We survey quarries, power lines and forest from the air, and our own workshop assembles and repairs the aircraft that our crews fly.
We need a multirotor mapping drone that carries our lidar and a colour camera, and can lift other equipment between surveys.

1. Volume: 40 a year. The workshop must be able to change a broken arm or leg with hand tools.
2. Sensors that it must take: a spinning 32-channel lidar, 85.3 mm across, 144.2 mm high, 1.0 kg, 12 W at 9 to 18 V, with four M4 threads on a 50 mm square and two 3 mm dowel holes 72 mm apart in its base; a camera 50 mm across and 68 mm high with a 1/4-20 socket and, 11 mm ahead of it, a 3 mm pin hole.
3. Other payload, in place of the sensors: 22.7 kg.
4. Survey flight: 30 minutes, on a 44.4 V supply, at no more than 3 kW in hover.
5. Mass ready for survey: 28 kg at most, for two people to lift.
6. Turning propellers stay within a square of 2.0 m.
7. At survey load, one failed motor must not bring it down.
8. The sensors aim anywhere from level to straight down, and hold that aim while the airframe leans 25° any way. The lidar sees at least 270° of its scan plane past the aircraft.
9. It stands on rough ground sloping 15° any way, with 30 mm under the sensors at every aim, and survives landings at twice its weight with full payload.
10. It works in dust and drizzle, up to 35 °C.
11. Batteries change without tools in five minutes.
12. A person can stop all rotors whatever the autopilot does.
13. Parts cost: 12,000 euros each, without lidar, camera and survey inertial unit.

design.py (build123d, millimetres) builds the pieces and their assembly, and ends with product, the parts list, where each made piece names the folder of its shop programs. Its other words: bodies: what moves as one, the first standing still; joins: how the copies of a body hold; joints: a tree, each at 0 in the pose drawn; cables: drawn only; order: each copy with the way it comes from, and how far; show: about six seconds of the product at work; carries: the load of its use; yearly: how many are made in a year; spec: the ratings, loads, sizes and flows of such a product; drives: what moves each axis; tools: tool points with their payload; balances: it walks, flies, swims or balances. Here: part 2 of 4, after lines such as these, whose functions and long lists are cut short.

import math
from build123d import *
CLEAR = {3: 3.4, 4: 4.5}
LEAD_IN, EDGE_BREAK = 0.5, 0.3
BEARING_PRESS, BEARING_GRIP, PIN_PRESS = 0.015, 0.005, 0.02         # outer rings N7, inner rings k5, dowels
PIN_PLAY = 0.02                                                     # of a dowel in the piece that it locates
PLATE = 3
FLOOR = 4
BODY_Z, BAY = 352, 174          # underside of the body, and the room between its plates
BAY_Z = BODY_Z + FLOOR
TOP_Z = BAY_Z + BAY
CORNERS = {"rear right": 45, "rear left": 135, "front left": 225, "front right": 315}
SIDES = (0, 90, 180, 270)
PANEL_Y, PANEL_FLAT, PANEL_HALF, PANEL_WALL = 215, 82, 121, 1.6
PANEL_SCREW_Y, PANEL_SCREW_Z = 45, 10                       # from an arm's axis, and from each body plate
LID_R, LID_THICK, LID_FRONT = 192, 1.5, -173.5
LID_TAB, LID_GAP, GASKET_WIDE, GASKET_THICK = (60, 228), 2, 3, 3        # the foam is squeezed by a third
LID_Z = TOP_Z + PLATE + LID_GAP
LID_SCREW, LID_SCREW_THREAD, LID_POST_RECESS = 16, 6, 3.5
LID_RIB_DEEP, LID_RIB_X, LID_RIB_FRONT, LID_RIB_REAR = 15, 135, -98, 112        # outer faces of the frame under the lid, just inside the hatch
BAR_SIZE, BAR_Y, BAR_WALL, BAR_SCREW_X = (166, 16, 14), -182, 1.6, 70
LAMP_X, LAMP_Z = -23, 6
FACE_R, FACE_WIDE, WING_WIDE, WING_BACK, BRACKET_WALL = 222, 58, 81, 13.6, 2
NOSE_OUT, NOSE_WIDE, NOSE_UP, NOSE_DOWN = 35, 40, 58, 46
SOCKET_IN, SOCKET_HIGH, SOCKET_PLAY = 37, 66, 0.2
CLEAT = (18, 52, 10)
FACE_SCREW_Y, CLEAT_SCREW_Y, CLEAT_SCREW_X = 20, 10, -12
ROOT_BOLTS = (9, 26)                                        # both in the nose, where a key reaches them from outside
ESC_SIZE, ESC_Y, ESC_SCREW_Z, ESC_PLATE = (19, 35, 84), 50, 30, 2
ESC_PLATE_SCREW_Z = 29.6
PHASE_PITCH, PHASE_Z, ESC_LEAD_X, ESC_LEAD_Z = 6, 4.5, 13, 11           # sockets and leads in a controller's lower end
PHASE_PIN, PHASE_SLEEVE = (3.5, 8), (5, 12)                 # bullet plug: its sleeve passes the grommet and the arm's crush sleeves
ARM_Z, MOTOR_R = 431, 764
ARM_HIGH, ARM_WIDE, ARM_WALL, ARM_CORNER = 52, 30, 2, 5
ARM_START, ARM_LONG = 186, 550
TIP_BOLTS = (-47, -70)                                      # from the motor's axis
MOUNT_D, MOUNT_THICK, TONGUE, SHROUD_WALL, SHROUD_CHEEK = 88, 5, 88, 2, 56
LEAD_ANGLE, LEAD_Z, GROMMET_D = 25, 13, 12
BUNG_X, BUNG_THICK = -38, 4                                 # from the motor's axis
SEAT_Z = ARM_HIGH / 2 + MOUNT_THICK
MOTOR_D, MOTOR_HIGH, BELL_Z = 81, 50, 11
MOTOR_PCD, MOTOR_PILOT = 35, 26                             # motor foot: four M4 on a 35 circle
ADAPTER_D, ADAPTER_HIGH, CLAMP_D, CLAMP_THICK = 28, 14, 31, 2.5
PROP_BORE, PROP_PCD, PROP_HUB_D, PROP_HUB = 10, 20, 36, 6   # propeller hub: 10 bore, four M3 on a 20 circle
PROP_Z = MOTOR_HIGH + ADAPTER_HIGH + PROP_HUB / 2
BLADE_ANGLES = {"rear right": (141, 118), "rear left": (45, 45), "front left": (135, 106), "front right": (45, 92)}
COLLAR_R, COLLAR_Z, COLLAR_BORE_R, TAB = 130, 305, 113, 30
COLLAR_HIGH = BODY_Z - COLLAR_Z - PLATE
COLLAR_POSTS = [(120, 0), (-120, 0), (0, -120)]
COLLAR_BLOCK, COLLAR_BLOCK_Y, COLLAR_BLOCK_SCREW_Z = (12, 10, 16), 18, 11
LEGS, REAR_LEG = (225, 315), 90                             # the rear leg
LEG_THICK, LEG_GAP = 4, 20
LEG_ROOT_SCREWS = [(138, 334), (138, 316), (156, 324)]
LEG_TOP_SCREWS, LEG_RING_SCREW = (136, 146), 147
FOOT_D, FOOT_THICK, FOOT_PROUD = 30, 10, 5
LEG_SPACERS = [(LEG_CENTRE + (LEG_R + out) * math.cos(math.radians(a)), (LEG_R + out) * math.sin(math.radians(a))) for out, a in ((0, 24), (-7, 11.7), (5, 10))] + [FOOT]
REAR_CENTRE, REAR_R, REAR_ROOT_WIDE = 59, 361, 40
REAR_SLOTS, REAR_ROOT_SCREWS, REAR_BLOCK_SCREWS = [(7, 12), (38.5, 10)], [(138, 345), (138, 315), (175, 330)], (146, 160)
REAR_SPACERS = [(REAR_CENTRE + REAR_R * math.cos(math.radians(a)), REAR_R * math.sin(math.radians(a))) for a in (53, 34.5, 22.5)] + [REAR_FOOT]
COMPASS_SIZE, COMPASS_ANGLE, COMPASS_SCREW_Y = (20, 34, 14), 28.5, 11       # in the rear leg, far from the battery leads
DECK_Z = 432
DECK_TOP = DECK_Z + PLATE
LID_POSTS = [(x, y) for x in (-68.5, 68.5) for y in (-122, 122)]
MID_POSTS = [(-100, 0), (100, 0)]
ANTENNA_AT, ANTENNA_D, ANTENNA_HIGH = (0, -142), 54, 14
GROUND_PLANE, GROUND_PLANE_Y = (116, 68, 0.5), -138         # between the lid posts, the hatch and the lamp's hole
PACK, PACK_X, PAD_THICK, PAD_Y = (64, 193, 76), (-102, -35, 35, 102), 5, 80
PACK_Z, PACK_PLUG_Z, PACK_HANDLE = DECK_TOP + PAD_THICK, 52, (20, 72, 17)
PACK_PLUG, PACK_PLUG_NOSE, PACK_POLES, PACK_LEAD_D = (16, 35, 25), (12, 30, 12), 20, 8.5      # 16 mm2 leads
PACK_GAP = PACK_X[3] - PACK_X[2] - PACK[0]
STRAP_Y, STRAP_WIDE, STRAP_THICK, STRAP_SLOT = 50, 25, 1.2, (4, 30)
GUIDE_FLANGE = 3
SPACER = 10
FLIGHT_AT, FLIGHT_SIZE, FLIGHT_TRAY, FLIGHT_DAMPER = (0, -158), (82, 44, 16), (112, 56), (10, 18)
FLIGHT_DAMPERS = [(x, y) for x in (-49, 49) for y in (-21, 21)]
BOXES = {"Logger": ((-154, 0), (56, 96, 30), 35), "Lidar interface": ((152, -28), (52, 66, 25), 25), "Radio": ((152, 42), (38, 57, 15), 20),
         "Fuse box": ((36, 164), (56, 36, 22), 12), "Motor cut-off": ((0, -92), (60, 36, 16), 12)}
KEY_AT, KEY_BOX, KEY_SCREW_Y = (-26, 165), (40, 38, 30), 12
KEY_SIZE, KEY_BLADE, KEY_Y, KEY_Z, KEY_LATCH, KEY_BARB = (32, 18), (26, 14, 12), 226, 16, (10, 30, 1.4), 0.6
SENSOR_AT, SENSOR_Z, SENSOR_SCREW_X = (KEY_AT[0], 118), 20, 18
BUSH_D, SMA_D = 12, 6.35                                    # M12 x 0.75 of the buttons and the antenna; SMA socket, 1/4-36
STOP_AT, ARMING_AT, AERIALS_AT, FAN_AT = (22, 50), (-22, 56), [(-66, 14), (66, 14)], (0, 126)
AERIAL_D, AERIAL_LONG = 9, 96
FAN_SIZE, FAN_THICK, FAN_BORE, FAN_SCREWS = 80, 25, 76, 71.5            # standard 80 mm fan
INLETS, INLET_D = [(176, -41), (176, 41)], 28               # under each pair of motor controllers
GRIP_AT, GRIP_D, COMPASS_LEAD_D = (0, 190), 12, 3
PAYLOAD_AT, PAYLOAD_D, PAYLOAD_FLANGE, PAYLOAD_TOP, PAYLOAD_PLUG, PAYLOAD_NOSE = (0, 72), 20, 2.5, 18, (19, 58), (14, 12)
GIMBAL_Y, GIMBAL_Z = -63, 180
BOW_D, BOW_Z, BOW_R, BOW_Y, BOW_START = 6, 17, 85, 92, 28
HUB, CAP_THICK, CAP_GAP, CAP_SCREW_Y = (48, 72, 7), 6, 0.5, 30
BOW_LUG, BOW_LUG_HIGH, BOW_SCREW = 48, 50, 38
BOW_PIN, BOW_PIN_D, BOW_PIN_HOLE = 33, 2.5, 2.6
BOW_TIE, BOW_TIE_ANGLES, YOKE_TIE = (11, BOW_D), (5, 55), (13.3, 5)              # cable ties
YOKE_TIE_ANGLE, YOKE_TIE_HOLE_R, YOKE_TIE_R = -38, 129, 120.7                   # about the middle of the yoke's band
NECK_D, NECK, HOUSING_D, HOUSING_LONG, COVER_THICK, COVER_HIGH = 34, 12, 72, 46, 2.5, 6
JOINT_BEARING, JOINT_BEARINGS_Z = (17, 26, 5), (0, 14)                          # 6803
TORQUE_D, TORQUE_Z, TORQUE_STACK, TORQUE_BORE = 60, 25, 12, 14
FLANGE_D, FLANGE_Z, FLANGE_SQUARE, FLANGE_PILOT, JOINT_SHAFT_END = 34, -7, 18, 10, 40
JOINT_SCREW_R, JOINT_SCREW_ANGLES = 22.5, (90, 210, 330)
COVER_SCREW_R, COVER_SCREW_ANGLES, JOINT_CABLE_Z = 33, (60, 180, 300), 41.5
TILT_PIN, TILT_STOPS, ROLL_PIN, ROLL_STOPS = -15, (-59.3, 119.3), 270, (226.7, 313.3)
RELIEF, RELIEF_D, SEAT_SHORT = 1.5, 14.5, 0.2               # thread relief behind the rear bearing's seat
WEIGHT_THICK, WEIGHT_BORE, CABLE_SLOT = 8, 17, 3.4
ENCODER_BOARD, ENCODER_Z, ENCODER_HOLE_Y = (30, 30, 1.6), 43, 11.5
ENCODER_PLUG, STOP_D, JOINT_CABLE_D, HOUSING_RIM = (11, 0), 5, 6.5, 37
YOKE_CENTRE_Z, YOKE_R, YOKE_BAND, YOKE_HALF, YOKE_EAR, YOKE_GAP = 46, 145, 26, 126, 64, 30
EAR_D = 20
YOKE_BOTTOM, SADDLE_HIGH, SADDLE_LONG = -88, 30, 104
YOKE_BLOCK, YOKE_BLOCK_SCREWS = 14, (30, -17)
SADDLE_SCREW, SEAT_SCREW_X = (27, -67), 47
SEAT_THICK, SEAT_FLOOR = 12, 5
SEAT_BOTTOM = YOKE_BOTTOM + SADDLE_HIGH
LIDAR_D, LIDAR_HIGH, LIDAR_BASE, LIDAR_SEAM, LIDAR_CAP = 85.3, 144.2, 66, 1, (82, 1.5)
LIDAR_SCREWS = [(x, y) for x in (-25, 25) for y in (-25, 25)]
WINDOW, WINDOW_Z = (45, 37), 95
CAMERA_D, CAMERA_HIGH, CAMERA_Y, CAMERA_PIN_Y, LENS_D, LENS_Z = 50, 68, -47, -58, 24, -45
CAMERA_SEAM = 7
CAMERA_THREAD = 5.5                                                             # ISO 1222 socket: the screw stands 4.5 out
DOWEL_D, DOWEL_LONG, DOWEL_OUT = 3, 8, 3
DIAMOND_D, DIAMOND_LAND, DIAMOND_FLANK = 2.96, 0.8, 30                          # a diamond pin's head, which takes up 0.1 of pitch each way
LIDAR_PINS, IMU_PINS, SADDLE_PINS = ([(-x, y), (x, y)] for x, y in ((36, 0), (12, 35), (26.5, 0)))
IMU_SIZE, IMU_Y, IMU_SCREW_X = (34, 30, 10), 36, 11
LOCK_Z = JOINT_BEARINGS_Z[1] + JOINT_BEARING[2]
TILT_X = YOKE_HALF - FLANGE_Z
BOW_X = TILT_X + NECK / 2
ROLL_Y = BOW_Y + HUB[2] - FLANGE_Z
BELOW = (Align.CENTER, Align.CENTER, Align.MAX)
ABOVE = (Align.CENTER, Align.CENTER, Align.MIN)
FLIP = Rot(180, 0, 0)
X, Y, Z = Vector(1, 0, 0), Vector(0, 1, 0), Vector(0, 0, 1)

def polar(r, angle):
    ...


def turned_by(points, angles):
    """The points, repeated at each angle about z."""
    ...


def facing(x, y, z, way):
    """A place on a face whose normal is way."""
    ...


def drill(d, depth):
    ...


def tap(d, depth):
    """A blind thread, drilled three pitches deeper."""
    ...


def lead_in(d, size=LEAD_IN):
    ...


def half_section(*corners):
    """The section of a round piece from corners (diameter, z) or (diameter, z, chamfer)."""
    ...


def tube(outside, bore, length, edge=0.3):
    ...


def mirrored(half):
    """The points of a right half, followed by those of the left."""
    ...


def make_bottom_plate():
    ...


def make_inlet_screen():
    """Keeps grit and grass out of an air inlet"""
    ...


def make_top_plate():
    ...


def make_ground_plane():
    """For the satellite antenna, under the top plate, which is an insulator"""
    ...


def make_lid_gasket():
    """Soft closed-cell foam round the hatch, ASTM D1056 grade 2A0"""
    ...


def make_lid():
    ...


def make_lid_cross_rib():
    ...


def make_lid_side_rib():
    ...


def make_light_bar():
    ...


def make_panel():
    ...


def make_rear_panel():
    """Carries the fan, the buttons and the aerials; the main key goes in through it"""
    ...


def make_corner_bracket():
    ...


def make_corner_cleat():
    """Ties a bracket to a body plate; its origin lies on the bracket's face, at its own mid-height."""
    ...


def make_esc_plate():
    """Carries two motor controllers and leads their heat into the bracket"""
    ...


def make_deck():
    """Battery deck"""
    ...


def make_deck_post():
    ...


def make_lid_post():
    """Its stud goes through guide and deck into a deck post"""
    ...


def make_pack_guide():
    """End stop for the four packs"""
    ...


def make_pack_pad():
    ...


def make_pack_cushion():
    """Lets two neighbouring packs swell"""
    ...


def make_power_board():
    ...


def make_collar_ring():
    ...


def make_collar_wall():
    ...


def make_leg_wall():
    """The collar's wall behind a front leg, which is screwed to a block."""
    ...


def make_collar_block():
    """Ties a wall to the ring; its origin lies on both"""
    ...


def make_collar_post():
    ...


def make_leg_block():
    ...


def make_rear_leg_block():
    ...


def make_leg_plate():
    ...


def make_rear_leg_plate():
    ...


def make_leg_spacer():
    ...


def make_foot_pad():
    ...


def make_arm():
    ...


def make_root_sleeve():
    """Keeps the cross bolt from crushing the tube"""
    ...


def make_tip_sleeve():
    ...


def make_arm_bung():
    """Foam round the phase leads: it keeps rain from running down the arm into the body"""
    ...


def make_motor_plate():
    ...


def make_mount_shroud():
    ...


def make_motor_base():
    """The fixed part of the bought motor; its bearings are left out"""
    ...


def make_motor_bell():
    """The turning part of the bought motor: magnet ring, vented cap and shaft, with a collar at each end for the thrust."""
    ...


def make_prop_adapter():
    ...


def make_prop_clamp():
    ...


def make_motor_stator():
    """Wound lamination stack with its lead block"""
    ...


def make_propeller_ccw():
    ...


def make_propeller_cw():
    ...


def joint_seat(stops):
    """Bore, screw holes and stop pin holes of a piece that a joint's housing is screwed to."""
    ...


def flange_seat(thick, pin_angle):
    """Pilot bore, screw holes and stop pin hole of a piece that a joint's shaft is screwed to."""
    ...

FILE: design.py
def make_bow_end():
    with BuildPart() as part:
        with BuildSketch() as outline:
            Circle(28)
            with Locations((0, -BOW_LUG / 2)):
                RectangleRounded(BOW_LUG_HIGH, BOW_LUG, 2)
            fillet(outline.vertices().filter_by(lambda v: -20 < v.Y < -5), 12)
            with Locations((0, -BOW_SCREW + 1)):
                RectangleRounded(20, 12, 4, mode=Mode.SUBTRACT)
        extrude(amount=NECK)
        joint_seat(TILT_STOPS)
        with Locations(*on_top(BOW_PINS, NECK)):
            drill(BOW_PIN_D, NECK)
        with Locations(*[facing(s * BOW_Z, -BOW_LUG, NECK / 2, -Y) for s in (-1, 1)]):
            drill(BOW_D + 0.1, BOW_LUG - BOW_START + 1)
            lead_in(BOW_D + 0.1)
        with Locations(*[facing(s * BOW_LUG_HIGH / 2, -BOW_SCREW, NECK / 2, X * s) for s in (-1, 1)]):
            drill(4, BOW_LUG_HIGH / 2 - BOW_Z)
    return part.part


def make_roll_bow():
    start = GIMBAL_Y + BOW_START
    with BuildPart() as part:
        with BuildLine() as path:
            FilletPolyline((BOW_X, start), (BOW_X, BOW_Y), (-BOW_X, BOW_Y), (-BOW_X, start), radius=BOW_R)
        with BuildSketch(Plane((BOW_X, start, 0), z_dir=Y)):
            Circle(BOW_D / 2)
        sweep(path=path.line)
        with Locations(*[facing(s * BOW_X, GIMBAL_Y + BOW_PIN, 0, X) for s in (-1, 1)]):        # for the cross pins
            Cylinder(BOW_PIN_HOLE / 2, 2 * BOW_D, mode=Mode.SUBTRACT)
    return part.part


def bow_grooves():
    with Locations(*[Pos(s * BOW_Z, 0, FLANGE_Z - HUB[2]) * Rot(90, 0, 0) for s in (-1, 1)]):
        Cylinder(BOW_D / 2, HUB[1], mode=Mode.SUBTRACT)


def make_roll_hub():
    with BuildPart() as part:
        with BuildSketch(Plane.XY.offset(FLANGE_Z)):
            RectangleRounded(HUB[0], HUB[1], 2)
            with GridLocations(0, 2 * CAP_SCREW_Y, 1, 2):
                Circle(2, mode=Mode.SUBTRACT)
        extrude(amount=-HUB[2])
        flange_seat(HUB[2], ROLL_PIN)
        bow_grooves()
    return part.part


def make_hub_cap():
    """Clamps both bows to the roll hub"""
    face = FLANGE_Z - HUB[2] - CAP_GAP
    with BuildPart() as part:
        with BuildSketch(Plane.XY.offset(face)):
            RectangleRounded(HUB[0], HUB[1], 2)
            RectangleRounded(25, 40, 3.5, mode=Mode.SUBTRACT)
        extrude(amount=-CAP_THICK)
        with Locations(*[facing(0, s * CAP_SCREW_Y, face - CAP_THICK, -Z) for s in (-1, 1)]):
            drill(CLEAR[4], CAP_THICK)
        bow_grooves()
    return part.part


def make_joint_housing():
    bearing_d, wide = JOINT_BEARING[1] - BEARING_PRESS, JOINT_BEARING[2]
    rear, neck = JOINT_BEARINGS_Z[1], NECK_D - 0.05
    with BuildPart() as part:
        revolve(half_section((bearing_d, 0, LEAD_IN), (neck, 0, LEAD_IN), (neck, NECK), (56, NECK, LEAD_IN), (56, 19), (64, 19, 1), (64, HOUSING_RIM), (HOUSING_D, HOUSING_RIM, 1), (HOUSING_D, HOUSING_LONG, 0.3),
                             (TORQUE_D, HOUSING_LONG, LEAD_IN), (TORQUE_D, TORQUE_Z), (56, TORQUE_Z), (56, 21), (bearing_d, 21, LEAD_IN),
                             (bearing_d, rear), (23.5, rear), (23.5, wide), (bearing_d, wide)))
        with Locations(*[facing(*polar(JOINT_SCREW_R, a), NECK, -Z) for a in JOINT_SCREW_ANGLES]):
            drill(3, 9)
        with Locations(*[(*polar(COVER_SCREW_R, a), HOUSING_LONG) for a in COVER_SCREW_ANGLES]):
            tap(2.5, 6)
        with Locations(facing(HOUSING_D / 2, 0, JOINT_CABLE_Z, X)):
            drill(JOINT_CABLE_D, 8)
        with Locations((HOUSING_D / 2, 0, JOINT_CABLE_Z)):  # the leads are laid in through this slot with their plugs on
            Box(16, CABLE_SLOT, HOUSING_LONG, align=ABOVE, mode=Mode.SUBTRACT)
    return part.part


def make_joint_shaft():
    d, end = JOINT_BEARING[0] + BEARING_GRIP, LOCK_Z - SEAT_SHORT
    pilot, seat = FLANGE_PILOT - 0.04, TORQUE_BORE - 0.05
    with BuildPart() as part:
        revolve(half_section((0, FLANGE_Z - 2), (pilot, FLANGE_Z - 2, LEAD_IN), (pilot, FLANGE_Z), (FLANGE_D, FLANGE_Z, 0.3), (FLANGE_D, -1, 0.3), (19.5, -1), (19.5, 0), (d, 0), (d, end, 0.3),
                             (RELIEF_D, end), (RELIEF_D, end + RELIEF), (16, end + RELIEF), (16, TORQUE_Z, 0.7), (seat, TORQUE_Z), (seat, JOINT_SHAFT_END, LEAD_IN),
                             (6.1, JOINT_SHAFT_END), (6.1, JOINT_SHAFT_END - 3), (0, JOINT_SHAFT_END - 3)))
        with Locations(facing(0, 0, FLANGE_Z, -Z)), GridLocations(FLANGE_SQUARE, FLANGE_SQUARE, 2, 2):
            drill(3, 6)
    return part.part


def make_bearing_spacer():
    """Between the inner rings, so that neither the press nor the lock ring loads the balls"""
    return tube(20, JOINT_BEARING[0] + 0.2, JOINT_BEARINGS_Z[1] - JOINT_BEARING[2], 0.3)


def make_counterweight():
    """In the idler's housing, in the tilt motor's place and of its weight: it balances the roll axis"""
    with BuildPart() as part:
        with BuildSketch():
            Circle(TORQUE_D / 2 - 0.2)
            Circle(WEIGHT_BORE / 2, mode=Mode.SUBTRACT)
        extrude(amount=WEIGHT_THICK)
    return part.part


def make_lock_ring():
    """M16 x 1, against the rear bearing's inner ring"""
    with BuildPart() as part:
        revolve(half_section((16, 0), (19.5, 0), (19.5, 1), (25, 1, 0.3), (25, 5, 0.3), (16, 5)))
        with Locations((0, 0, 5)), PolarLocations(10.25, 2):        # for a pin spanner
            drill(2, 2.5)
    return part.part


def make_joint_cover():
    top = HOUSING_LONG + COVER_HIGH
    board = ENCODER_Z + ENCODER_BOARD[2]
    with BuildPart() as part:
        revolve(half_section((0, top), (0, top - 1.5), (54, top - 1.5, 1.5), (56, HOUSING_LONG - 1), (TORQUE_D - 0.4, HOUSING_LONG - 1, 0.3), (TORQUE_D - 0.4, HOUSING_LONG),
                             (HOUSING_D, HOUSING_LONG), (HOUSING_D, HOUSING_LONG + COVER_THICK, LEAD_IN), (59, HOUSING_LONG + COVER_THICK), (57, top, 1)))
        with Locations(*[(*polar(COVER_SCREW_R, a), HOUSING_LONG + COVER_THICK) for a in COVER_SCREW_ANGLES]):
            drill(2.9, COVER_THICK)
        with Locations(*[facing(0, s * ENCODER_HOLE_Y, board, -Z) for s in (-1, 1)]):      # bosses for the encoder board
            Cylinder(2.7, top - board - 1, align=BELOW)
            drill(1.7, 6)
    return part.part


def make_torque_stator():
    with BuildPart() as part:
        end, d = TORQUE_Z + TORQUE_STACK, TORQUE_D - 0.05
        revolve(half_section((39, TORQUE_Z - 3), (54, TORQUE_Z - 3, 1.5), (54, TORQUE_Z), (d, TORQUE_Z), (d, end), (54, end), (54, end + 2.5, 1.5), (39, end + 2.5), (39, end), (37, end), (37, TORQUE_Z), (39, TORQUE_Z)))
    return part.part


def make_torque_rotor():
    return tube(36, TORQUE_BORE, TORQUE_STACK)


def make_yoke_plate():
    """The origin lies on the tilt axis."""
    with BuildPart() as part:
        with BuildSketch() as outline:
            with Locations((0, YOKE_CENTRE_Z)):
                Circle(YOKE_R)
            with Locations((0, YOKE_BOTTOM)):
                Rectangle(2 * YOKE_HALF, YOKE_EAR - YOKE_BOTTOM - EAR_D / 2, align=(Align.CENTER, Align.MIN), mode=Mode.INTERSECT)
            with BuildSketch(mode=Mode.SUBTRACT) as inside:
                with Locations((0, YOKE_CENTRE_Z)):
                    Circle(YOKE_R - YOKE_BAND)
                with Locations((0, SEAT_BOTTOM - 2)):
                    Rectangle(2 * (YOKE_HALF - EAR_D), 2 * YOKE_EAR, align=(Align.CENTER, Align.MIN), mode=Mode.INTERSECT)
                fillet(inside.vertices().filter_by(lambda v: v.Y < 0), 20)
            with GridLocations(2 * YOKE_HALF - EAR_D, 0, 2, 1), Locations((0, YOKE_EAR - EAR_D / 2)):
                Circle(EAR_D / 2)
            with Locations((0, YOKE_CENTRE_Z)), Locations(*mirrored([polar(YOKE_TIE_HOLE_R, YOKE_TIE_ANGLE)])):
                Circle(2.5, mode=Mode.SUBTRACT)             # for a cable tie
            with Locations(*YOKE_SCREWS):
                Circle(4.3 / 2, mode=Mode.SUBTRACT)
        extrude(amount=PLATE)
    return part.part


def make_yoke_block():
    up, down = YOKE_BLOCK_SCREWS
    with BuildPart() as part:
        with BuildSketch(Plane.XY.offset(FLANGE_Z)):
            with Locations(((up + down) / 2, 0)):
                RectangleRounded(up - down + 12, YOKE_GAP, 1)
        extrude(amount=-YOKE_BLOCK)
        flange_seat(YOKE_BLOCK, TILT_PIN)
        with Locations(*[facing(x, s * YOKE_GAP / 2, FLANGE_Z - YOKE_BLOCK / 2, Y * s) for x in YOKE_BLOCK_SCREWS for s in (-1, 1)]):
            tap(4, 9)
    return part.part


def make_saddle():
    """Drawn like the yoke plates, between which it lies."""
    with BuildPart() as part:
        with BuildSketch():
            with Locations((0, YOKE_BOTTOM + SADDLE_HIGH / 2)):
                RectangleRounded(SADDLE_LONG, SADDLE_HIGH, 1)
                RectangleRounded(44, SADDLE_HIGH - 6, 5.5, mode=Mode.SUBTRACT)
                with GridLocations(SADDLE_SCREW[0] + SEAT_SCREW_X, 0, 2, 1):
                    RectangleRounded(12, SADDLE_HIGH - 6, 5.5, mode=Mode.SUBTRACT)
        extrude(amount=YOKE_GAP / 2, both=True)
        with Locations(*[facing(a * SADDLE_SCREW[0], SADDLE_SCREW[1], b * YOKE_GAP / 2, Z * b) for a in (-1, 1) for b in (-1, 1)]):
            tap(4, 9)
        with Locations(*[facing(s * SEAT_SCREW_X, YOKE_BOTTOM, 0, -Y) for s in (-1, 1)]):
            drill(CLEAR[3], SADDLE_HIGH)
        with Locations(*[facing(x, SEAT_BOTTOM, z, Y) for x, z in SADDLE_PINS]):
            drill(DOWEL_D + PIN_PLAY, DOWEL_OUT + 2)
    return part.part


def make_lidar_seat():
    r = 42.5
    with BuildPart() as part:
        with BuildSketch() as floor:
            Circle(r)
            SlotOverall(SADDLE_LONG + 2, 16)
            SlotOverall(2 * abs(CAMERA_PIN_Y) + 12, 26, rotation=90)
            fillet(floor.vertices().filter_by(lambda v: abs(math.hypot(v.X, v.Y) - r) < 0.01), 4)
            with Locations((0, -CAMERA_PIN_Y + 8)):
                Rectangle(30, 2 * (8 - CAMERA_PIN_Y - r - 4), mode=Mode.SUBTRACT)
            Circle(19, mode=Mode.SUBTRACT)
        extrude(amount=SEAT_FLOOR)
        with BuildSketch(Plane.XY.offset(SEAT_FLOOR)) as rim:       # rim and bosses under the lidar
            Circle(r)
            Circle(r - 2.5, mode=Mode.SUBTRACT)
            with Locations(*LIDAR_SCREWS, *LIDAR_PINS):
                Circle(6)
            fillet(rim.vertices().filter_by(lambda v: abs(math.hypot(v.X, v.Y) - r + 2.5) < 0.01 and abs(v.Y) > 1), 3.5)
            with Locations((0, CAMERA_Y)):
                Rectangle(15, 18, mode=Mode.SUBTRACT)
        extrude(amount=SEAT_THICK - SEAT_FLOOR)
        with Locations(*[(x, y, SEAT_THICK) for x, y in LIDAR_SCREWS]):
            drill(CLEAR[4], SEAT_THICK)
        with Locations(*on_top(LIDAR_PINS, SEAT_THICK)):
            drill(DOWEL_D - PIN_PRESS, SEAT_THICK)
        with Locations((0, 0, SEAT_FLOOR)):
            with GridLocations(2 * SEAT_SCREW_X, 0, 2, 1):
                drill(3, SEAT_FLOOR)
            with Locations(*IMU_FEET):
                drill(CLEAR[3], SEAT_FLOOR)
            with Locations((0, CAMERA_Y)):                  # camera mount: 1/4-20 screw and a locating pin
                drill(6.6, SEAT_FLOOR)
            with Locations((0, CAMERA_PIN_Y), *IMU_PINS, *SADDLE_PINS):     # the dowels hold the sensors' boresight
                drill(DOWEL_D - PIN_PRESS, SEAT_FLOOR)
    return part.part


# ---------------------------------------------------------------- Bought units

def make_lidar_base():
    with BuildPart() as part:
        revolve(half_section((0, 0), (LIDAR_D, 0, LEAD_IN), (LIDAR_D, LIDAR_BASE, LEAD_IN), (80, LIDAR_BASE), (80, LIDAR_BASE + LIDAR_SEAM + 4), (0, LIDAR_BASE + LIDAR_SEAM + 4)))
        with Locations(*[facing(x, y, 0, -Z) for x, y in LIDAR_SCREWS]):
            drill(4, 10)
        with Locations(*underneath(LIDAR_PINS, 0)):
            drill(DOWEL_D + PIN_PLAY, DOWEL_OUT + 1)
    return part.part


def window_cutter():
    with BuildPart() as part:
        with BuildSketch(Plane.XZ):
            with Locations((0, WINDOW_Z)):
                RectangleRounded(*WINDOW, 13)
        extrude(amount=LIDAR_D)
        Cylinder(LIDAR_D / 2 - 3, LIDAR_HIGH, align=ABOVE, mode=Mode.SUBTRACT)
    return part.part


def make_lidar_head():
    low = LIDAR_BASE + LIDAR_SEAM
    with BuildPart() as part:
        revolve(half_section((0, low + 4.1), (80.2, low + 4.1), (80.2, low), (LIDAR_D, low, LEAD_IN), (LIDAR_D, LIDAR_HIGH, 1), (0, LIDAR_HIGH)))
        add(window_cutter(), mode=Mode.SUBTRACT)
        with Locations((0, 0, LIDAR_HIGH)):
            drill(LIDAR_CAP[0] + 0.4, LIDAR_CAP[1])
    return part.part


def make_lidar_cap():
    with BuildPart() as part:
        with Locations((0, 0, LIDAR_HIGH)):
            Cylinder(LIDAR_CAP[0] / 2, LIDAR_CAP[1], align=BELOW)
    return part.part


def make_lidar_window():
    with BuildPart() as part:
        add(window_cutter())
        Cylinder(LIDAR_D / 2 - 0.3, LIDAR_HIGH, align=ABOVE, mode=Mode.INTERSECT)
    return part.part


def make_camera():
    with BuildPart() as part:
        seam = CAMERA_SEAM - CAMERA_HIGH                    # of the end cap
        revolve(half_section((0, -CAMERA_HIGH), (CAMERA_D, -CAMERA_HIGH, 1.5), (CAMERA_D, seam - 0.4), (CAMERA_D - 0.8, seam), (CAMERA_D, seam + 0.4), (CAMERA_D, 0, 1), (0, 0)))
        drill(6.35, CAMERA_THREAD)
        with Locations((0, CAMERA_PIN_Y - CAMERA_Y)):
            drill(DOWEL_D + 0.1, DOWEL_OUT + 1)
        with Locations(facing(0, -CAMERA_D / 2, LENS_Z, -Y)):
            drill(LENS_D + 6, 5)
            drill(LENS_D, 8)
    return part.part


def make_camera_lens():
    with BuildPart() as part:
        with BuildSketch(Plane.XZ):
            with BuildLine():
                Polyline((0, 6), (0, 0), (LENS_D / 2, 0), (LENS_D / 2, 3))
                TangentArc((0, 6), (LENS_D / 2, 3), tangent=(1, 0))
            make_face()
        revolve()
    return part.part


def unit_box(size, feet, edge=2):
    """A bought box that stands on z = 0, with M3 holes in its underside."""
    with BuildPart() as part:
        Box(*size, align=ABOVE)
        fillet(part.edges().filter_by(Axis.Z), edge)
        if feet:
            with Locations(*[facing(x, y, 0, -Z) for x, y in feet]):
                drill(3, 7)
    return part.part


def make_inertial_unit():
    with BuildPart() as part:
        add(unit_box(IMU_SIZE, [(x, y - IMU_Y) for x, y in IMU_FEET]))
        with Locations(*underneath([(x, y - IMU_Y) for x, y in IMU_PINS], 0)):
            drill(DOWEL_D + PIN_PLAY, DOWEL_OUT + 1)
    return part.part


def make_esc():
    """Stands on its heat plate; its sockets and leads face -y"""
    high, wide, long = ESC_SIZE
    with BuildPart() as part:
        add(unit_box((wide, long, high), [(0, s * ESC_SCREW_Z) for s in (-1, 1)]))
        with Locations((0, 0, high)), GridLocations(5.5, 0, 5, 1):
            Box(3, long, 4, align=BELOW, mode=Mode.SUBTRACT)
        with Locations(*PHASE_SOCKETS):
            drill(PHASE_PIN[0], PHASE_PIN[1] + 0.5)
    return part.part


def make_phase_plug():
    """Its hollow pin is slit into four leaves, which spring against the socket"""
    (d, deep), (sleeve, long) = PHASE_PIN, PHASE_SLEEVE
    d += PIN_PRESS
    with BuildPart() as part:
        revolve(half_section((0, -1), (d - 0.8, -1), (d - 0.8, -deep), (d, -deep, 0.2), (d, 0), (sleeve, 0), (sleeve, long, 0.6), (0, long)))
        with Locations((0, 0, -1)), PolarLocations(0, 2, 0, 180):
            Box(sleeve, 0.4, deep, align=BELOW, mode=Mode.SUBTRACT)
    return part.part


def make_pack():
    """With its webbing handle, which lies between the straps"""
    wide, long, high = PACK_HANDLE
    with BuildPart() as part:
        Box(*PACK, align=ABOVE)
        fillet(part.edges().filter_by(Axis.Y), 3)
        with BuildSketch(Plane.YZ):
            with Locations((0, PACK[2])):
                RectangleRounded(long, 2 * high, 12)
                RectangleRounded(long - 2 * STRAP_THICK, 2 * (high - STRAP_THICK), 12 - STRAP_THICK, mode=Mode.SUBTRACT)
        extrude(amount=wide / 2, both=True)
        with Locations(Pos(0, PACK[1] / 2, PACK_PLUG_Z) * Rot(-90, 0, 0)):
            add(plug_nose(), mode=Mode.SUBTRACT)
    return part.part


def plug_nose(tight=0):
    """The keyed nose of a battery plug; its bevelled side is minus."""
    wide, long, deep = PACK_PLUG_NOSE
    x, y = (wide + tight) / 2, long / 2
    with BuildPart() as part:
        with BuildSketch():
            Polygon(*mirrored([(x, -y), (x, y - 4), (wide / 2 - 4, y)]), align=None)
        extrude(amount=-deep)
    return part.part


def make_pack_plug():
    with BuildPart() as part:
        add(plug_nose(PIN_PRESS))
        with BuildSketch():
            RectangleRounded(*PACK_PLUG[:2], 3)
        extrude(amount=PACK_PLUG[2])
    return part.part


def make_cable_tie(long, wide):
    """Drawn without its head"""
    with BuildPart() as part:
        with BuildSketch():
            SlotOverall(long + 1.8, wide + 1.8)
            SlotOverall(long, wide, mode=Mode.SUBTRACT)
        extrude(amount=1.25, both=True)
    return part.part


def make_strap():
    """Round two packs and the deck"""
    wide, high = 2 * PACK[0] + PACK_GAP, PACK_Z + PACK[2] - DECK_Z
    with BuildPart() as part:
        with BuildSketch(Plane.XZ):
            with Locations((0, high / 2)):
                RectangleRounded(wide + 2 * STRAP_THICK, high + 2 * STRAP_THICK, STRAP_THICK)
                Rectangle(wide, high, mode=Mode.SUBTRACT)
        extrude(amount=STRAP_WIDE / 2, both=True)
    return part.part


def make_antenna():
    with BuildPart() as part:
        revolve(half_section((0, -8), (BUSH_D, -8, 0.5), (BUSH_D, 0), (ANTENNA_D, 0, 1), (ANTENNA_D, ANTENNA_HIGH, 4), (0, ANTENNA_HIGH)))
    return part.part


def make_aerial():
    """Elbow whip on its bulkhead socket; z points out of the panel and y down"""
    with BuildPart() as part:
        revolve(half_section((0, -8), (SMA_D, -8, 0.4), (SMA_D, 0), (AERIAL_D + 1, 0), (AERIAL_D + 1, 21, 1), (0, 21)))
        with Locations(facing(0, 0, 14, Y)):
            Cone(AERIAL_D / 2, AERIAL_D / 2 - 1.5, AERIAL_LONG, align=ABOVE)
    return part.part


def make_fan():
    """Frame and impeller are drawn as one"""
    with BuildPart() as part:
        with BuildSketch():
            RectangleRounded(FAN_SIZE, FAN_SIZE, 4)
            Circle(FAN_BORE / 2, mode=Mode.SUBTRACT)
            with GridLocations(FAN_SCREWS, FAN_SCREWS, 2, 2):
                Circle(CLEAR[3] / 2, mode=Mode.SUBTRACT)
        extrude(amount=-FAN_THICK)
        Cylinder(15, FAN_THICK - 1, align=BELOW)
        with PolarLocations(0, 2, 45, 180):                 # struts
            Box(FAN_BORE + 2, 3, 2.5, align=BELOW)
        with Locations((0, 0, -14)), PolarLocations(24, 7), Locations(Rot(40, 0, 0)):
            Box(24, 20, 1.2)
    return part.part


def make_key_socket():
    """Its mouth points to +y, through the rear panel"""
    with BuildPart() as part:
        add(unit_box(KEY_BOX, [(0, -KEY_SCREW_Y), (0, KEY_SCREW_Y)]))
        with BuildSketch(Plane.XZ):
            with Locations((0, KEY_Z)):
                RectangleRounded(*KEY_SIZE, 2)
        extrude(amount=KEY_AT[1] - KEY_Y)
        with Locations((0, KEY_Y - KEY_AT[1], KEY_Z)):
            Box(*KEY_BLADE, align=(Align.CENTER, Align.MAX, Align.CENTER), mode=Mode.SUBTRACT)
            with Locations((0, -5, KEY_SIZE[1] / 2)):       # catch for the key's latch
                Box(KEY_LATCH[0] + 1, 4, KEY_BARB + 0.3, align=(Align.CENTER, Align.MAX, Align.MAX), mode=Mode.SUBTRACT)
    return part.part


def make_main_key():
    """Its latch holds it in the socket until a thumb presses the latch's tail"""
    (wide, high), (latch_wide, long, thick) = KEY_SIZE, KEY_LATCH
    top, nose = high / 2, -8.5
    with BuildPart() as part:
        Box(*KEY_BLADE, align=(Align.CENTER, Align.MAX, Align.CENTER))
        with BuildSketch(Plane.XZ):
            RectangleRounded(wide, high, 2)
        extrude(amount=-26)
        with Locations((0, 6.5, top)):                      # room under the tail
            Box(latch_wide + 2, 26, 3, align=(Align.CENTER, Align.MIN, Align.MAX), mode=Mode.SUBTRACT)
        with Locations((0, 0, top)):
            Box(latch_wide + 2, 5, 3, align=(Align.CENTER, Align.MIN, Align.MAX), mode=Mode.SUBTRACT)
        with BuildSketch(Plane.YZ):
            Polygon((nose, top), (-6, top - KEY_BARB), (-5.05, top - KEY_BARB), (-5.05, top), (nose + long, top), (nose + long, top + thick), (nose, top + thick), align=None)
        extrude(amount=latch_wide / 2, both=True)
    return part.part


def make_payload_socket():
    """M20 x 1 panel socket; its flange lies under the floor"""
    with BuildPart() as part:
        revolve(half_section((0, -PAYLOAD_FLANGE), (PAYLOAD_D + 5, -PAYLOAD_FLANGE, 0.5), (PAYLOAD_D + 5, 0), (PAYLOAD_D, 0), (PAYLOAD_D, PAYLOAD_TOP, 0.6), (0, PAYLOAD_TOP)))
        with Locations(facing(0, 0, -PAYLOAD_FLANGE, -Z)):
            drill(PAYLOAD_NOSE[0], PAYLOAD_NOSE[1] + 0.5)
    return part.part


def make_payload_plug():
    """Its sleeve reaches below the hanger plate, where a hand finds it; key and latch are left out"""
    (nose, deep), (d, long) = PAYLOAD_NOSE, PAYLOAD_PLUG
    with BuildPart() as part:
        revolve(half_section((0, -long), (d - 2, -long, 0.5), (d - 2, 6 - long), (d, 6 - long, 0.5), (d, 0, 0.5), (nose + PIN_PRESS, 0), (nose + PIN_PRESS, deep, 0.5), (0, deep)))
    return part.part


def make_current_sensor():
    with BuildPart() as part:
        add(unit_box((2 * SENSOR_SCREW_X + 8, 12, 2 * SENSOR_Z - 4), [(s * SENSOR_SCREW_X, 0) for s in (-1, 1)]))
        with Locations(facing(0, 6, SENSOR_Z, Y)):
            drill(22, 12)
    return part.part


def grommet_section(bore, hole, wall):
    rim = hole + 2.5
    return half_section((bore, -wall - 1.2), (rim, -wall - 1.2, 0.6), (rim, -wall), (hole, -wall), (hole, 0), (rim, 0), (rim, 1.2, 0.6), (bore, 1.2))


def make_grommet():
    with BuildPart() as part:
        revolve(grommet_section(9, GROMMET_D, 3))
    return part.part


def make_cord_grip():
    """Grips the compass lead; the slit through which it is laid in is left out"""
    with BuildPart() as part:
        revolve(grommet_section(COMPASS_LEAD_D, GRIP_D, FLOOR))
    return part.part


def make_cable_bush():
    """Slit along its length, so that it opens over the leads"""
    shank = JOINT_CABLE_D - 0.05
    with BuildPart() as part:
        revolve(half_section((5.4, -7, 0.2), (shank, -7), (shank, 0), (8.5, 0), (8.5, 1.2, 0.4), (5.4, 1.2, 0.5)))
        Box(0.3, JOINT_CABLE_D, 20, align=(Align.CENTER, Align.MIN, Align.CENTER), mode=Mode.SUBTRACT)
    return part.part


def make_damper(size, d, depth):
    """Rubber mount with a thread in each end"""
    wide, high = size
    with BuildPart() as part:
        revolve(half_section((0, 0), (wide, 0), (wide, high / 5), (0.8 * wide, high / 2), (wide, 4 * high / 5), (wide, high), (0, high)))
        with Locations(facing(0, 0, 0, -Z), facing(0, 0, high, Z)):
            drill(d, depth)
    return part.part


def make_push_button(head, high):
    with BuildPart() as part:
        revolve(half_section((0, -19), (9, -19), (9, -12), (BUSH_D, -12), (BUSH_D, 0), (15, 0), (15, 2, 0.8), (8, 2), (8, high / 2 + 1), (head, high / 2 + 1), (head, high, high / 6), (0, high)))
    return part.part


def make_panel_nut(d, across, high):
    with BuildPart() as part:
        with BuildSketch():
            RegularPolygon(across / 2, 6, major_radius=False)
            Circle(d / 2, mode=Mode.SUBTRACT)
        extrude(amount=high)
    return part.part


def make_lid_screw():
    """Captive thumb screw: its waist slides in the retainer; the knurl is left out"""
    waist = LID_SCREW - LID_SCREW_THREAD
    with BuildPart() as part:
        revolve(half_section((0, -LID_SCREW), (4, -LID_SCREW, 0.5), (4, -waist), (3, -waist), (3, 0), (14, 0, 0.3), (14, 4, 0.5), (0, 4)))
    return part.part


def make_lamp():
    with BuildPart() as part:
        revolve(half_section((0, -4), (1, -4), (1, 0), (3.8, 0), (3.8, 1), (3, 1), (3, 5.2, 1), (0, 5.2)))
    return part.part


def make_board_spacer():
    with BuildPart() as part:
        with BuildSketch():
            RegularPolygon(2.75, 6, major_radius=False)
            Circle(1.5, mode=Mode.SUBTRACT)
        extrude(amount=SPACER)
    return part.part


# ---------------------------------------------------------------- Standard parts

def hex_socket(across, top, depth):
    with BuildPart() as part:
        with BuildSketch(Plane.XY.offset(top)):
            RegularPolygon(across / 2, 6, major_radius=False)
        extrude(amount=-depth)
    return part.part


def cap_screw(d, length):
    """ISO 4762"""
    head, key = {2.5: (4.5, 2), 3: (5.5, 2.5), 4: (7, 3), 5: (8.5, 4)}[d]
    with BuildPart() as part:
        revolve(half_section((0, -length), (d, -length, 0.12 * d), (d, 0), (head, 0), (head, d, 0.1 * d), (0, d)))
        add(hex_socket(key, d, 0.55 * d), mode=Mode.SUBTRACT)
    return part.part


def button_screw(d, length):
    """ISO 7380"""
    head, key = {3: (5.7, 2), 4: (7.6, 2.5), 6.35: (11.1, 4)}[d]
    high = 0.55 * d
    with BuildPart() as part:
        revolve(half_section((0, -length), (d, -length, 0.12 * d), (d, 0), (head, 0), (head, 0.15 * high), (0.91 * head, 0.4 * high), (0.7 * head, 0.75 * high), (1.2 * key, high), (0, high)))
        add(hex_socket(key, high, 0.6 * high), mode=Mode.SUBTRACT)
    return part.part


def tapping_screw(d, length):
    head, high = {2.2: (4.2, 1.8), 2.9: (5.5, 2.4)}[d]
    with BuildPart() as part:
        revolve(half_section((0, -length), (0.2 * d, -length), (d, 0.8 * d - length), (d, 0), (head, 0), (head, high, 0.4 * high), (0, high)))
        with Locations((0, 0, high)), PolarLocations(0, 2, 0, 180):
            Box(0.5 * head, 0.6, 1, align=BELOW, mode=Mode.SUBTRACT)
    return part.part


def set_screw(d, length):
    """ISO 4026"""
    with BuildPart() as part:
        revolve(half_section((0, -length), (d, -length, 0.12 * d), (d, 0), (0, 0)))
        add(hex_socket(d / 2, 0, 2), mode=Mode.SUBTRACT)
    return part.part


def lock_nut(d):
    """ISO 10511"""
    across, steel, high = {3: (5.5, 2.4, 4), 4: (7, 3.2, 5), 5: (8, 4.7, 6.2)}[d]
    with BuildPart() as part:
        with BuildSketch():
            RegularPolygon(across / 2, 6, major_radius=False)
        extrude(amount=steel)
        Cylinder(0.45 * across, high, align=ABOVE)
        Cylinder(d / 2, high, align=ABOVE, mode=Mode.SUBTRACT)
    return part.part


def pin(d, length):
    with BuildPart() as part:
        revolve(half_section((0, 0), (d, 0, 0.3), (d, length, 0.3), (0, length)))
    return part.part


def make_diamond_pin():
    """The second dowel of lidar, inertial unit and saddle. Its two lands point along y, across the line to the round dowel, so that it only keeps the piece from turning"""
    shank, slope = DOWEL_LONG - DOWEL_OUT, math.tan(math.radians(DIAMOND_FLANK))
    half = (DIAMOND_LAND + slope * math.sqrt(DIAMOND_D ** 2 - DIAMOND_LAND ** 2)) / 2
    with BuildPart() as part:
        revolve(half_section((0, 0), (DOWEL_D, 0, EDGE_BREAK), (DOWEL_D, shank), (DIAMOND_D, shank), (DIAMOND_D, DOWEL_LONG, LEAD_IN), (0, DOWEL_LONG)))
        with BuildSketch(Plane.XY.offset(shank)):
            Circle(DOWEL_D)
            Polygon((half, 0), (0, half / slope), (-half, 0), (0, -half / slope), align=None, mode=Mode.SUBTRACT)
        extrude(amount=DOWEL_OUT, mode=Mode.SUBTRACT)
    return part.part


def bearing_rings(size):
    bore, outside, wide = size
    split = round(bore + 0.32 * (outside - bore), 1)
    return tube(split, bore, wide, 0.1), tube(outside, split + 0.4, wide)


# ---------------------------------------------------------------- Places

def on_top(points, z):
    return [Pos(x, y, z) for x, y in points]


def underneath(points, z):
    return [Pos(x, y, z) * FLIP for x, y in points]


def each(frames, *places):
    """Every place in every frame, frame by frame."""
    return [frame * place for frame in frames for place in places]


def on_rear(at):
    """On the rear panel, from its origin: z points out of it and y down."""
    return Plane((at[0], PANEL_Y, at[1]), x_dir=X, z_dir=Y).location


def along_rear_leg(angle, out=0):
    """In the rear leg's plane, so far up its arch: y runs up along it."""
    return Pos(REAR_CENTRE, 0) * Rot(0, 0, angle) * Pos(REAR_R + out, 0)


def bow_place(side, level, angle):
    """On a bow's middle line, so far round its bend: z runs along it toward the yoke, x points up."""
    out, ahead = polar(1, 90 - angle), polar(1, -angle)
    centre = Vector(side * (BOW_X - BOW_R), BOW_Y - BOW_R, GIMBAL_Z + level * BOW_Z)
    return Plane(centre + Vector(side * out[0], out[1]) * BOW_R, x_dir=Z, z_dir=(side * ahead[0], ahead[1], 0)).location

PHASE_SOCKETS = [facing(n * PHASE_PITCH, -ESC_SIZE[2] / 2, PHASE_Z, -Y) for n in (-1, 0, 1)]
PANEL_SCREW_R = FACE_R - WING_BACK + PANEL_WALL
MOTOR_FEET = [polar(MOTOR_PCD / 2, 45 + a) for a in SIDES]
PROP_HOLES = [polar(PROP_PCD / 2, a) for a in SIDES]
COLLAR_SCREWS = COLLAR_POSTS + turned_by([(r, 0) for r in LEG_TOP_SCREWS], LEGS) + turned_by([(r, 0) for r in REAR_BLOCK_SCREWS], [REAR_LEG])
RING_SCREWS = COLLAR_POSTS + turned_by([(LEG_RING_SCREW, 0)], LEGS) + turned_by([(r, 0) for r in REAR_BLOCK_SCREWS], [REAR_LEG])
COLLAR_BLOCKS = [Rot(0, 0, a) * Pos(COLLAR_R - PLATE, s * COLLAR_BLOCK_Y, COLLAR_Z + PLATE) for a, s in zip(LEGS, (1, -1))]
COLLAR_BLOCK_FEET = [tuple((block * Pos(-COLLAR_BLOCK[0] / 2, 0)).position)[:2] for block in COLLAR_BLOCKS]
COMPASS_FEET = [(0, s * COMPASS_SCREW_Y) for s in (-1, 1)]
BOW_PINS = [(s * BOW_Z, -BOW_PIN) for s in (-1, 1)]
FLIGHT_FEET = [(FLIGHT_AT[0] + x, FLIGHT_AT[1] + y) for x, y in FLIGHT_DAMPERS]
BOX_FEET = [(x, y + s * pitch) for (x, y), _, pitch in BOXES.values() for s in (-1, 1)]
KEY_FEET = [(KEY_AT[0], KEY_AT[1] + s * KEY_SCREW_Y) for s in (-1, 1)]
SENSOR_FEET = [(SENSOR_AT[0] + s * SENSOR_SCREW_X, SENSOR_AT[1]) for s in (-1, 1)]
UNIT_FEET = FLIGHT_FEET + BOX_FEET + KEY_FEET + SENSOR_FEET
IMU_FEET = [(s * IMU_SCREW_X, IMU_Y - 8) for s in (-1, 1)]
YOKE_SCREWS = [(s * x, z) for s in (-1, 1) for x, z in [SADDLE_SCREW] + [(YOKE_HALF - YOKE_BLOCK / 2, z) for z in YOKE_BLOCK_SCREWS]]
GROMMET_SEATS = [Rot(0, 0, s * LEAD_ANGLE) * facing(MOUNT_D / 2 + 0.3, 0, -s * LEAD_Z, X) for s in (1, -1)]
FLIGHT_Z = BAY_Z + FLIGHT_DAMPER[1]
STRAP_X = (PACK_X[2] + PACK_X[3]) / 2

ARMS = [Rot(0, 0, a) * Pos(0, 0, ARM_Z) for a in CORNERS.values()]
BRACKETS = each(ARMS, Pos(FACE_R, 0, 0))
CLEATS = each(BRACKETS, Pos(0, 0, BAY_Z - ARM_Z + CLEAT[2] / 2), Pos(0, 0, TOP_Z - ARM_Z - CLEAT[2] / 2))
ESC_PLATES = each(BRACKETS, Plane.YZ.offset(-SOCKET_IN - ESC_PLATE).location)
ESCS = each(ESC_PLATES, *on_top([(-ESC_Y, 0), (ESC_Y, 0)], ESC_PLATE))
MOUNTS = each(ARMS, Pos(MOTOR_R, 0, 0))
MOTORS = each(MOUNTS, Pos(0, 0, SEAT_Z), FLIP * Pos(0, 0, SEAT_Z))      # upper, lower
ROTORS = [f"{corner} {level} rotor" for corner in CORNERS for level in ("upper", "lower")]
ANTICLOCKWISE = [(k // 2 + k) % 2 == 0 for k in range(8)]               # seen from above
BLADES = [angle for corner in CORNERS for angle in BLADE_ANGLES[corner]]
BELLS = [Pos(motor.position) * Rot(0, 0, angle) * Rot(180 * (k % 2), 0, 0) for k, (motor, angle) in enumerate(zip(MOTORS, BLADES))]
PROPS = [bell * Pos(0, 0, PROP_Z) * Rot(180 * (k % 2), 0, 0) for k, bell in enumerate(BELLS)]
LEG_FRAMES = [Rot(0, 0, a) * Rot(90, 0, 0) for a in (*LEGS, REAR_LEG)]
LEG_HOLES = [(LEG_ROOT_SCREWS, LEG_SPACERS)] * len(LEGS) + [(REAR_ROOT_SCREWS, REAR_SPACERS)]
COMPASS = LEG_FRAMES[2] * along_rear_leg(COMPASS_ANGLE) * Pos(0, 0, -LEG_GAP / 2)
WALLS = {a: Rot(0, 0, a) * Pos(COLLAR_R - PLATE, 0, BODY_Z - COLLAR_HIGH / 2) * Plane.YZ.location for a in range(0, 360, 45)}
FAN, STOP, ARMING, *AERIALS = (Pos(0, 0, BAY_Z) * on_rear(at) for at in (FAN_AT, STOP_AT, ARMING_AT, *AERIALS_AT))
BEHIND_PANEL = Pos(0, 0, -PANEL_WALL) * FLIP

GIMBAL = Pos(0, GIMBAL_Y, GIMBAL_Z)
YOKE = GIMBAL * Rot(90, 0, 0)
SEAT = GIMBAL * Pos(0, 0, SEAT_BOTTOM)
LIDAR = SEAT * Pos(0, 0, SEAT_THICK)
ROLL = Plane((0, ROLL_Y, GIMBAL_Z), x_dir=Z, z_dir=Y).location
TILT = Plane((TILT_X, GIMBAL_Y, GIMBAL_Z), x_dir=Z, z_dir=X).location
IDLER = Plane((-TILT_X, GIMBAL_Y, GIMBAL_Z), x_dir=-Z, z_dir=-X).location
JOINTS = [ROLL, TILT * Rot(0, 0, 240), IDLER]               # the tilt motor's cables leave down and back, clear of the collar at full roll
SHAFTS = [ROLL, TILT, IDLER * Rot(0, 0, 180)]
ENCODERS = each(JOINTS[:2], Pos(0, 0, ENCODER_Z + ENCODER_BOARD[2]) * FLIP)
TIED_AT = [(side, level, a) for level in (-1, 1) for side in (-1, 1) for a in BOW_TIE_ANGLES if (side, level, a) != (-1, 1, BOW_TIE_ANGLES[0])]
BOW_TIES = [bow_place(*tied) * Pos((BOW_TIE[0] - BOW_D) / 2, 0, 0) for tied in TIED_AT]
YOKE_TIES = [YOKE * Pos(0, YOKE_CENTRE_Z, -face * (YOKE_GAP + PLATE) / 2) * Rot(0, 0, 90 + side * (YOKE_TIE_ANGLE - 90)) * Pos(YOKE_TIE_R, 0) * Rot(90 * side, 0, 0)
             for side, face in ((-1, 1), (1, 1), (-1, -1))]


if __name__ == "__main__":
    m3x6, m3x8, m4x10, m4x12 = button_screw(3, 6), button_screw(3, 8), button_screw(4, 10), button_screw(4, 12)
    m3x12, m3x20, m4x12_cap, dowel = cap_screw(3, 12), cap_screw(3, 20), cap_screw(4, 12), pin(STOP_D, 12)
    panel_nut, sensor_pin, small_tapping = make_panel_nut(BUSH_D, 15, 2.5), pin(DOWEL_D, DOWEL_LONG), tapping_screw(2.2, 6.5)
    joint_inner, joint_outer = bearing_rings(JOINT_BEARING)
    box = {name: Pos(*at, BAY_Z) * unit_box(size, [(0, -pitch), (0, pitch)]) for name, (at, size, pitch) in BOXES.items()}
    flange_screws = lambda z: underneath([(a * FLANGE_SQUARE / 2, b * FLANGE_SQUARE / 2) for a in (-1, 1) for b in (-1, 1)], z)
    stop_pins = lambda joint, angles, z: each([joint], *on_top([polar(JOINT_SCREW_R, a) for a in angles], z))
    fan_screws = [(a * FAN_SCREWS / 2, b * FAN_SCREWS / 2) for a in (-1, 1) for b in (-1, 1)]
    cleat_screws = turned_by([(FACE_R + CLEAT_SCREW_X, s * CLEAT_SCREW_Y) for s in (-1, 1)], CORNERS.values())
    leg_side, dowel_in = LEG_GAP / 2 + LEG_THICK, DOWEL_LONG - DOWEL_OUT
    leg_plates = Pos(0, 0, -leg_side), Pos(0, 0, LEG_GAP / 2)
    legs = list(zip(LEG_FRAMES, LEG_HOLES))

    def at(places, piece):
        return [place * piece for place in places]

    assembly = Compound(children=[
        Pos(0, 0, BODY_Z) * make_bottom_plate(),  # Bottom plate-1
        Pos(0, 0, TOP_Z) * make_top_plate(),  # Top plate-1
        Pos(0, 0, TOP_Z + PLATE) * make_lid_gasket(),  # Lid gasket-1
        Pos(0, 0, LID_Z) * make_lid(),  # Lid-1
        *at([Pos(0, y, LID_Z) * Rot(90, a, 0) for y, a in ((LID_RIB_FRONT, 180), (LID_RIB_REAR, 0))], make_lid_cross_rib()),  # Lid cross rib
        *at([Pos(x, (LID_RIB_FRONT + LID_RIB_REAR) / 2, LID_Z) * Rot(90, a, 0) for x, a in ((-LID_RIB_X, 90), (LID_RIB_X, -90))], make_lid_side_rib()),  # Lid side rib
        *at(on_top(LID_POSTS, TOP_Z + PLATE), tube(12, 4, LID_GAP)),  # Lid retainer
        *at(on_top(LID_POSTS, LID_Z + LID_THICK), make_lid_screw()),  # Lid screw
        Pos(0, BAR_Y, TOP_Z + PLATE) * make_light_bar(),  # Light bar-1
        facing(LAMP_X, BAR_Y - BAR_SIZE[1] / 2 + 4, TOP_Z + PLATE + LAMP_Z, -Y) * make_lamp(),  # Status lamp-1
        *at(underneath([(-BAR_SCREW_X, BAR_Y), (BAR_SCREW_X, BAR_Y)], TOP_Z), tapping_screw(2.9, 9.5)),  # Bar screw
        *at([Rot(0, 0, a) * Pos(0, 0, BAY_Z) for a in SIDES if a != 180], make_panel()),  # Panel
        Pos(0, 0, BAY_Z) * make_rear_panel(),  # Rear panel-1
        *at(each(ARMS, *[facing(PANEL_SCREW_R, s * PANEL_SCREW_Y, z - ARM_Z, X) for s in (-1, 1) for z in (BAY_Z + PANEL_SCREW_Z, TOP_Z - PANEL_SCREW_Z)]), small_tapping),  # Panel screw
        *at(on_top(turned_by(INLETS, CORNERS.values()), BAY_Z), make_inlet_screen()),  # Inlet screen
        FAN * Pos(0, 0, -PANEL_WALL) * make_fan(),  # Fan-1
        *at(each([FAN], *on_top(fan_screws, 0)), button_screw(3, 35)),  # Fan screw
        *at(each([FAN], *underneath(fan_screws, -PANEL_WALL - FAN_THICK)), lock_nut(3)),  # Fan nut
        ARMING * make_push_button(9, 3.5),  # Arming button-1
        STOP * make_push_button(22, 14),  # Stop button-1
        *at(each([ARMING, STOP], BEHIND_PANEL), panel_nut),  # Button nut
        *at(AERIALS, make_aerial()),  # Aerial
        *at(each(AERIALS, BEHIND_PANEL), make_panel_nut(SMA_D, 8, 2)),  # Aerial nut
        *at(BRACKETS, make_corner_bracket()),  # Corner bracket
        *at(CLEATS, make_corner_cleat()),  # Corner cleat
        *at(each(CLEATS, *[facing(0, s * FACE_SCREW_Y, 0, X) for s in (-1, 1)]), m4x10),  # Face screw
        *at(underneath(cleat_screws, BODY_Z) + on_top(cleat_screws, TOP_Z + PLATE), m4x12),  # Cleat screw
        *at(ESC_PLATES, make_esc_plate()),  # ESC plate
        *at(ESCS, make_esc()),  # Motor controller
        *at(each(ESCS, *PHASE_SOCKETS), make_phase_plug()),  # Phase plug
        *at(each(ESC_PLATES, *underneath([(a * ESC_Y, b * ESC_SCREW_Z) for a in (-1, 1) for b in (-1, 1)], 0)), m3x8),  # ESC screw
        *at(each(ESC_PLATES, *underneath([(0, -ESC_PLATE_SCREW_Z), (0, ESC_PLATE_SCREW_Z)], 0)), m3x8),  # ESC plate screw

        *at(each(ARMS, Pos(ARM_START, 0, 0)), make_arm()),  # Arm
        *at(each(BRACKETS, *[facing(x, -ARM_WIDE / 2, 0, Y) for x in ROOT_BOLTS]), make_root_sleeve()),  # Root sleeve
        *at(each(BRACKETS, *[facing(x, NOSE_WIDE / 2, 0, Y) for x in ROOT_BOLTS]), cap_screw(5, 50)),  # Root bolt
        *at(each(BRACKETS, *[facing(x, -NOSE_WIDE / 2, 0, -Y) for x in ROOT_BOLTS]), lock_nut(5)),  # Root nut
        *at(each(MOUNTS, *[Pos(x, 0, -ARM_HIGH / 2) for x in TIP_BOLTS]), make_tip_sleeve()),  # Tip sleeve
        *at(each(MOUNTS, Plane.YZ.offset(BUNG_X).location), make_arm_bung()),  # Arm bung
        *at(each(MOUNTS, *[Pos(x, 0, SEAT_Z) for x in TIP_BOLTS]), cap_screw(4, 70)),  # Tip bolt
        *at(each(MOUNTS, *[Pos(x, 0, -SEAT_Z) * FLIP for x in TIP_BOLTS]), lock_nut(4)),  # Tip nut
        *at(MOUNTS, make_mount_shroud()),  # Mount shroud
        *at(each(MOUNTS, *GROMMET_SEATS), make_grommet()),  # Grommet
        *at(each(MOTORS, Pos(0, 0, -MOUNT_THICK)), make_motor_plate()),  # Motor plate
        *at(each(MOTORS, *underneath(MOTOR_FEET, -MOUNT_THICK)), m4x12_cap),  # Motor screw
        *at(MOTORS, make_motor_base()),  # Motor base
        *at(MOTORS, make_motor_stator()),  # Motor stator
        *at(BELLS, make_motor_bell()),  # Motor bell
        *at(each(BELLS, Pos(0, 0, MOTOR_HIGH)), make_prop_adapter()),  # Prop adapter
        *at([p for p, ccw in zip(PROPS, ANTICLOCKWISE) if ccw], make_propeller_ccw()),  # Propeller CCW
        *at([p for p, ccw in zip(PROPS, ANTICLOCKWISE) if not ccw], make_propeller_cw()),  # Propeller CW
        *at(each(BELLS, Pos(0, 0, PROP_Z + PROP_HUB / 2)), make_prop_clamp()),  # Prop clamp
        *at(each(BELLS, *on_top(PROP_HOLES, PROP_Z + PROP_HUB / 2 + CLAMP_THICK)), button_screw(3, 30)),  # Prop screw

        Pos(0, 0, COLLAR_Z) * make_collar_ring(),  # Collar ring-1
        *at([wall for a, wall in WALLS.items() if a not in LEGS], make_collar_wall()),  # Collar wall
        *at([WALLS[LEGS[0]], WALLS[LEGS[1]] * Pos(0, 0, PLATE) * Rot(0, 180, 0)], make_leg_wall()),  # Leg wall
        *at(COLLAR_BLOCKS, make_collar_block()),  # Collar block
        *at(each(COLLAR_BLOCKS, facing(PLATE, 0, COLLAR_BLOCK_SCREW_Z, X)) + underneath(COLLAR_BLOCK_FEET, COLLAR_Z), m3x8),  # Wall screw
        *at(on_top(COLLAR_POSTS, COLLAR_Z + PLATE), make_collar_post()),  # Collar post
        *at(underneath(RING_SCREWS, COLLAR_Z), m4x12),  # Ring screw
        *at(on_top(COLLAR_SCREWS, BAY_Z), m4x12),  # Collar screw
        *at(LEG_FRAMES[:2], make_leg_block()),  # Leg block
        LEG_FRAMES[2] * make_rear_leg_block(),  # Rear leg block-1
        *at(each(LEG_FRAMES[:2], *leg_plates), make_leg_plate()),  # Leg plate
        *at(each(LEG_FRAMES[2:], *leg_plates), make_rear_leg_plate()),  # Rear leg plate
        *at([leg * place for leg, (_, spacers) in legs for place in on_top(spacers, -LEG_GAP / 2)], make_leg_spacer()),  # Leg spacer
        *at([leg * Pos(*spacers[-1], z) for leg, (_, spacers) in legs for z in (-FOOT_THICK, 0)], make_foot_pad()),  # Foot pad
        *at([leg * place for leg, (root, spacers) in legs for place in underneath(root + spacers, -leg_side) + on_top(root + spacers, leg_side)], m4x12),  # Leg screw
        COMPASS * unit_box(COMPASS_SIZE, COMPASS_FEET),  # Compass-1
        *at(each([COMPASS], *underneath(COMPASS_FEET, -LEG_THICK)), button_screw(3, 10)),  # Compass screw

        *at(on_top(LID_POSTS + MID_POSTS, BAY_Z), make_deck_post()),  # Deck post
        *at(underneath(LID_POSTS + MID_POSTS, BODY_Z) + on_top(MID_POSTS, DECK_TOP), m4x12),  # Post screw
        Pos(0, 0, DECK_Z) * make_deck(),  # Deck-1
        *at([Pos(0, 0, DECK_TOP) * Rot(0, 0, a) for a in (0, 180)], make_pack_guide()),  # Pack guide
        *at(on_top(LID_POSTS, DECK_TOP + GUIDE_FLANGE), make_lid_post()),  # Lid post
        *at(on_top([(0, -PAD_Y), (0, PAD_Y)], DECK_TOP), make_pack_pad()),  # Pack pad
        *at([Pos(x, 0, PACK_Z) for x in PACK_X], make_pack()),  # Battery pack
        *at([Pos(s * STRAP_X - PACK_GAP / 2, 0, PACK_Z + PACK[2] / 2) * Rot(0, 90, 0) for s in (-1, 1)], make_pack_cushion()),  # Pack cushion
        *at([Pos(x, PACK[1] / 2, PACK_Z + PACK_PLUG_Z) * Rot(-90, 0, 0) for x in PACK_X], make_pack_plug()),  # Pack plug
        *at([Pos(a * STRAP_X, b * STRAP_Y, DECK_Z) for a in (-1, 1) for b in (-1, 1)], make_strap()),  # Strap
        Pos(*ANTENNA_AT, TOP_Z + PLATE) * make_antenna(),  # Satellite antenna-1
        Pos(0, 0, TOP_Z) * make_ground_plane(),  # Ground plane-1
        Pos(*ANTENNA_AT, TOP_Z - GROUND_PLANE[2]) * FLIP * panel_nut,  # Antenna nut-1
        Pos(0, 0, BAY_Z + SPACER) * make_power_board(),  # Power board-1
